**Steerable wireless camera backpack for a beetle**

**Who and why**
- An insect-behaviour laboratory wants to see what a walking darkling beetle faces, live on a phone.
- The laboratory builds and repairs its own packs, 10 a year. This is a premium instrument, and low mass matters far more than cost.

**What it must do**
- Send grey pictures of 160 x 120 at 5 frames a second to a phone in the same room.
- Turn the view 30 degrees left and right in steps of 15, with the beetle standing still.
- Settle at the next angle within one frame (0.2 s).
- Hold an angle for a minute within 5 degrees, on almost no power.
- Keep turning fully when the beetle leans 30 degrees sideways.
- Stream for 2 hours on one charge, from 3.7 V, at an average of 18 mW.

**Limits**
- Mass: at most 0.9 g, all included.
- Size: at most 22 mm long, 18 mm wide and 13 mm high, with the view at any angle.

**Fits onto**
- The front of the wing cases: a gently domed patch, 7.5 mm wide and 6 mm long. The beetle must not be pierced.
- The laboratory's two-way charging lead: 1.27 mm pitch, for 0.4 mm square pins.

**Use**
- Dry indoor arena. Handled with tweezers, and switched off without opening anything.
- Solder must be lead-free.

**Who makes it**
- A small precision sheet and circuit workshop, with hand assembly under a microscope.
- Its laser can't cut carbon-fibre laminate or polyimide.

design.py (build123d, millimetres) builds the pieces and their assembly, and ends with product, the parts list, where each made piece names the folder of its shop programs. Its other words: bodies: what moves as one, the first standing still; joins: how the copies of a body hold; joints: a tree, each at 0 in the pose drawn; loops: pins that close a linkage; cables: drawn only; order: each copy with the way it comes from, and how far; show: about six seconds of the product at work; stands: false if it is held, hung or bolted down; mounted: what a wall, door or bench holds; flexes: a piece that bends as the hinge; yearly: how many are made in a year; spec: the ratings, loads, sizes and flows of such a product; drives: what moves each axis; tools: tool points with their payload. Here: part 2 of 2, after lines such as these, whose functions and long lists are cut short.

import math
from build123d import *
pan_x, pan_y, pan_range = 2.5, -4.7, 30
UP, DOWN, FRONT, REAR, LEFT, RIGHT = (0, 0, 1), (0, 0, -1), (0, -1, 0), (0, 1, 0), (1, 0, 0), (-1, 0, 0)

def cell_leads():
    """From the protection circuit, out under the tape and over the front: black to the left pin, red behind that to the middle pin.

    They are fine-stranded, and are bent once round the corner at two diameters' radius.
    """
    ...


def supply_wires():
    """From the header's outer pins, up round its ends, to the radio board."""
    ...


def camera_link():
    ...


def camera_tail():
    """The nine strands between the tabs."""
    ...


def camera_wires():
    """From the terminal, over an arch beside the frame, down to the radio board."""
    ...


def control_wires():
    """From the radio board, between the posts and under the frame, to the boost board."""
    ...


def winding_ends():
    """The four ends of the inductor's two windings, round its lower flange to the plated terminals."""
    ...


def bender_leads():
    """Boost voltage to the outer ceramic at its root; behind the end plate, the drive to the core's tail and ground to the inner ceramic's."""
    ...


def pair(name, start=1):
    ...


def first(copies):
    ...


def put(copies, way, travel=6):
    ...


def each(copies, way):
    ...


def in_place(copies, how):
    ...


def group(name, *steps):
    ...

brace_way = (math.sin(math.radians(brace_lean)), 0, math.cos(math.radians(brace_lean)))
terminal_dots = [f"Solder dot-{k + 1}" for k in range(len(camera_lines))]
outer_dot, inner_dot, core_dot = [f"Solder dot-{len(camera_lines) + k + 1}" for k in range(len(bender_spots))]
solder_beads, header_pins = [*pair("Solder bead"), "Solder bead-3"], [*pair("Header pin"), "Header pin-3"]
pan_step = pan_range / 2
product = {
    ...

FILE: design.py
    # VBAT    3.7 V, 25 mA at most: cell, protection circuit, red lead, middle pin, jumper (the only switch), right pin, radio board, boost board. Return: black lead, left pin.
    # VDD     2.8 V, 15 mA at most: regulator on the radio board; feeds radio chip, accelerometer and, by terminal and tail, the image sensor.
    #         At 5 frames a second: radio 2.9 mA and processor 0.6 mA through the chip's own step-down converter, sensor 1.4 mA; 4.9 mA, two hours.
    # VBOOST  set from 0 to 270 V, under 0.1 mA and 1 mJ: coupled inductor, GaN switch (PWM), fast rectifier and two low-leakage diodes on the boost board; to the outer ceramic.
    #         SENSE takes its image on the primary winding to the radio chip's converter input; a Zener there starts to clamp it at 272 to 285 V on any charge of the cell.
    # VPZT    the bender's core: a PNP ties it to VBOOST (UP), an NPN to ground (DOWN), at 15 uA; with both off, the charge holds the angle;
    #         with both on, it is emptied and the head centres.
    # The image sensor's seven signals go by tail, terminal and camera wires to the radio chip. There is no brake, encoder, fan or stop button.
    "cables": [*cell_leads(), *supply_wires(), camera_link(), *camera_tail(), *camera_wires(), *control_wires(), *winding_ends(), *bender_leads()],
    "order": [
        group("bender", first("Bender core-1"), *each(["Piezo plate-1", "Tip cheek-1"], RIGHT), *each(["Piezo plate-2", "Tip cheek-2"], LEFT),
              *[in_place(glue, "poured") for glue in pair("Tip glue")]),
        # The skins of one step are still one sheet, on the lay-up pins
        group("pan hinge", first("Pan film-1"), put(["Nose skin-1", "Crank front skin-1"], REAR), put(["Nose skin-2", "Crank front skin-2"], FRONT)),
        group("link hinge", first("Link film-1"), put(["Tip socket-1", "Link skin-1", "Crank rear skin-1"], REAR), put(["Tip skin-1", "Link skin-2", "Crank rear skin-2"], FRONT)),
        # The rods dowel the three layers. The upper one ends flush with the crank's back, and the lower is set to the same reach
        group("linkage", first("Crank spacer-1"), put("@pan hinge", FRONT), put("@link hinge", REAR), put(["Upper rod-1", "Lower rod-1"], FRONT),
              in_place([*pair("Glue fillet"), "Glue fillet-5"], "poured")),
        group("lower flange", first("Flange skin-1"), put("Flange film-1", UP)),
        group("upper flange", first("Flange skin-2"), put("Flange film-2", DOWN)),
        # The lens is centred and focused on a live frame before its glue sets
        group("head", first("Camera board-1"), put("Image sensor-1", FRONT), put("Head backing-1", REAR), put("Focus spacer-1", FRONT), put("Lens holder-1", FRONT),
              put("Lens-1", FRONT), put("Lens hood-1", FRONT), put("Aperture plate-1", FRONT)),
        # The root's glue is cured once the tip sits in its socket, with the crank centred.
        # The head stops on the rods' ends. Each tab of the tail is glued down and its nine joints are soldered in one stroke of a hot bar
        group("arm", first("Web film-1"), put("Web skin-1", RIGHT), put("Web skin-2", LEFT), put("@lower flange", DOWN), put("@upper flange", UP),
              put("Root block-1", LEFT), put("@bender", LEFT), put("End plate-1", REAR), put("Root plate-1", LEFT), put("@linkage", FRONT), put("@head", FRONT),
              in_place(pair("Glue fillet", 3), "poured"), put("Tail terminal-1", UP), put(["Head tab-1", "Terminal tab-1"], (0, -1, 1))),
        group("cell", first("Cell-1"), put("Cell protection-1", DOWN), in_place("Cell tape-1", "wound")),
        group("radio", first("Radio board-1"), put("Antenna-1", UP), in_place("Antenna bead-1", "poured")),
        group("inductor", first("Inductor core-1"), in_place("Inductor winding-1", "wound")),
        group("boost", first("Boost board-1"), put("@inductor", UP)),
        # The deck lies on a flat plate, which stops the posts and the brace. The flanges square the posts, and the web's legs seat the arm, before the feet are glued
        group("upper works", first("Deck-1"), put("@radio", UP), put("@boost", UP), put(pair("Post"), UP), put("@arm", UP, 8), put("Brace-1", brace_way, 12),
              in_place([*pair("Post foot"), *pair("Glue drop")], "poured"), *each(terminal_dots, UP), put([outer_dot, core_dot], LEFT), put(inner_dot, RIGHT)),
        # The leads are soldered on one at a time while the header is still loose, well away from the pouch. Solder is flowed on, not slid on
        group("header", first("Header body-1"), put(header_pins, UP), put(solder_beads, DOWN)),
        group("jumper", first("Jumper-1"), put("Jumper clip-1", DOWN)),
        first("Mounting pad-1"), put("Base plate-1", UP), put("@cell", UP), put("@upper works", UP), put("@header", FRONT), in_place("Header glue-1", "poured"),
        put("@jumper", UP), in_place(pair("Pad glue"), "poured"),
    ],
    "show": [{"move": {"pan": -pan_range}, "seconds": 1.2}, *[{"move": {"pan": k * pan_step}, "seconds": 0.9} for k in (-1, 0, 1, 2)], {"move": {"pan": 0}, "seconds": 1.2}],
    "stands": False,
    "mounted": ["Mounting pad-1"],  # stuck on the front of the beetle's wing cases
    "spec": {"grams": 0.78, "volts": 3.7, "watts": 0.018, "run_hours": 2},
}
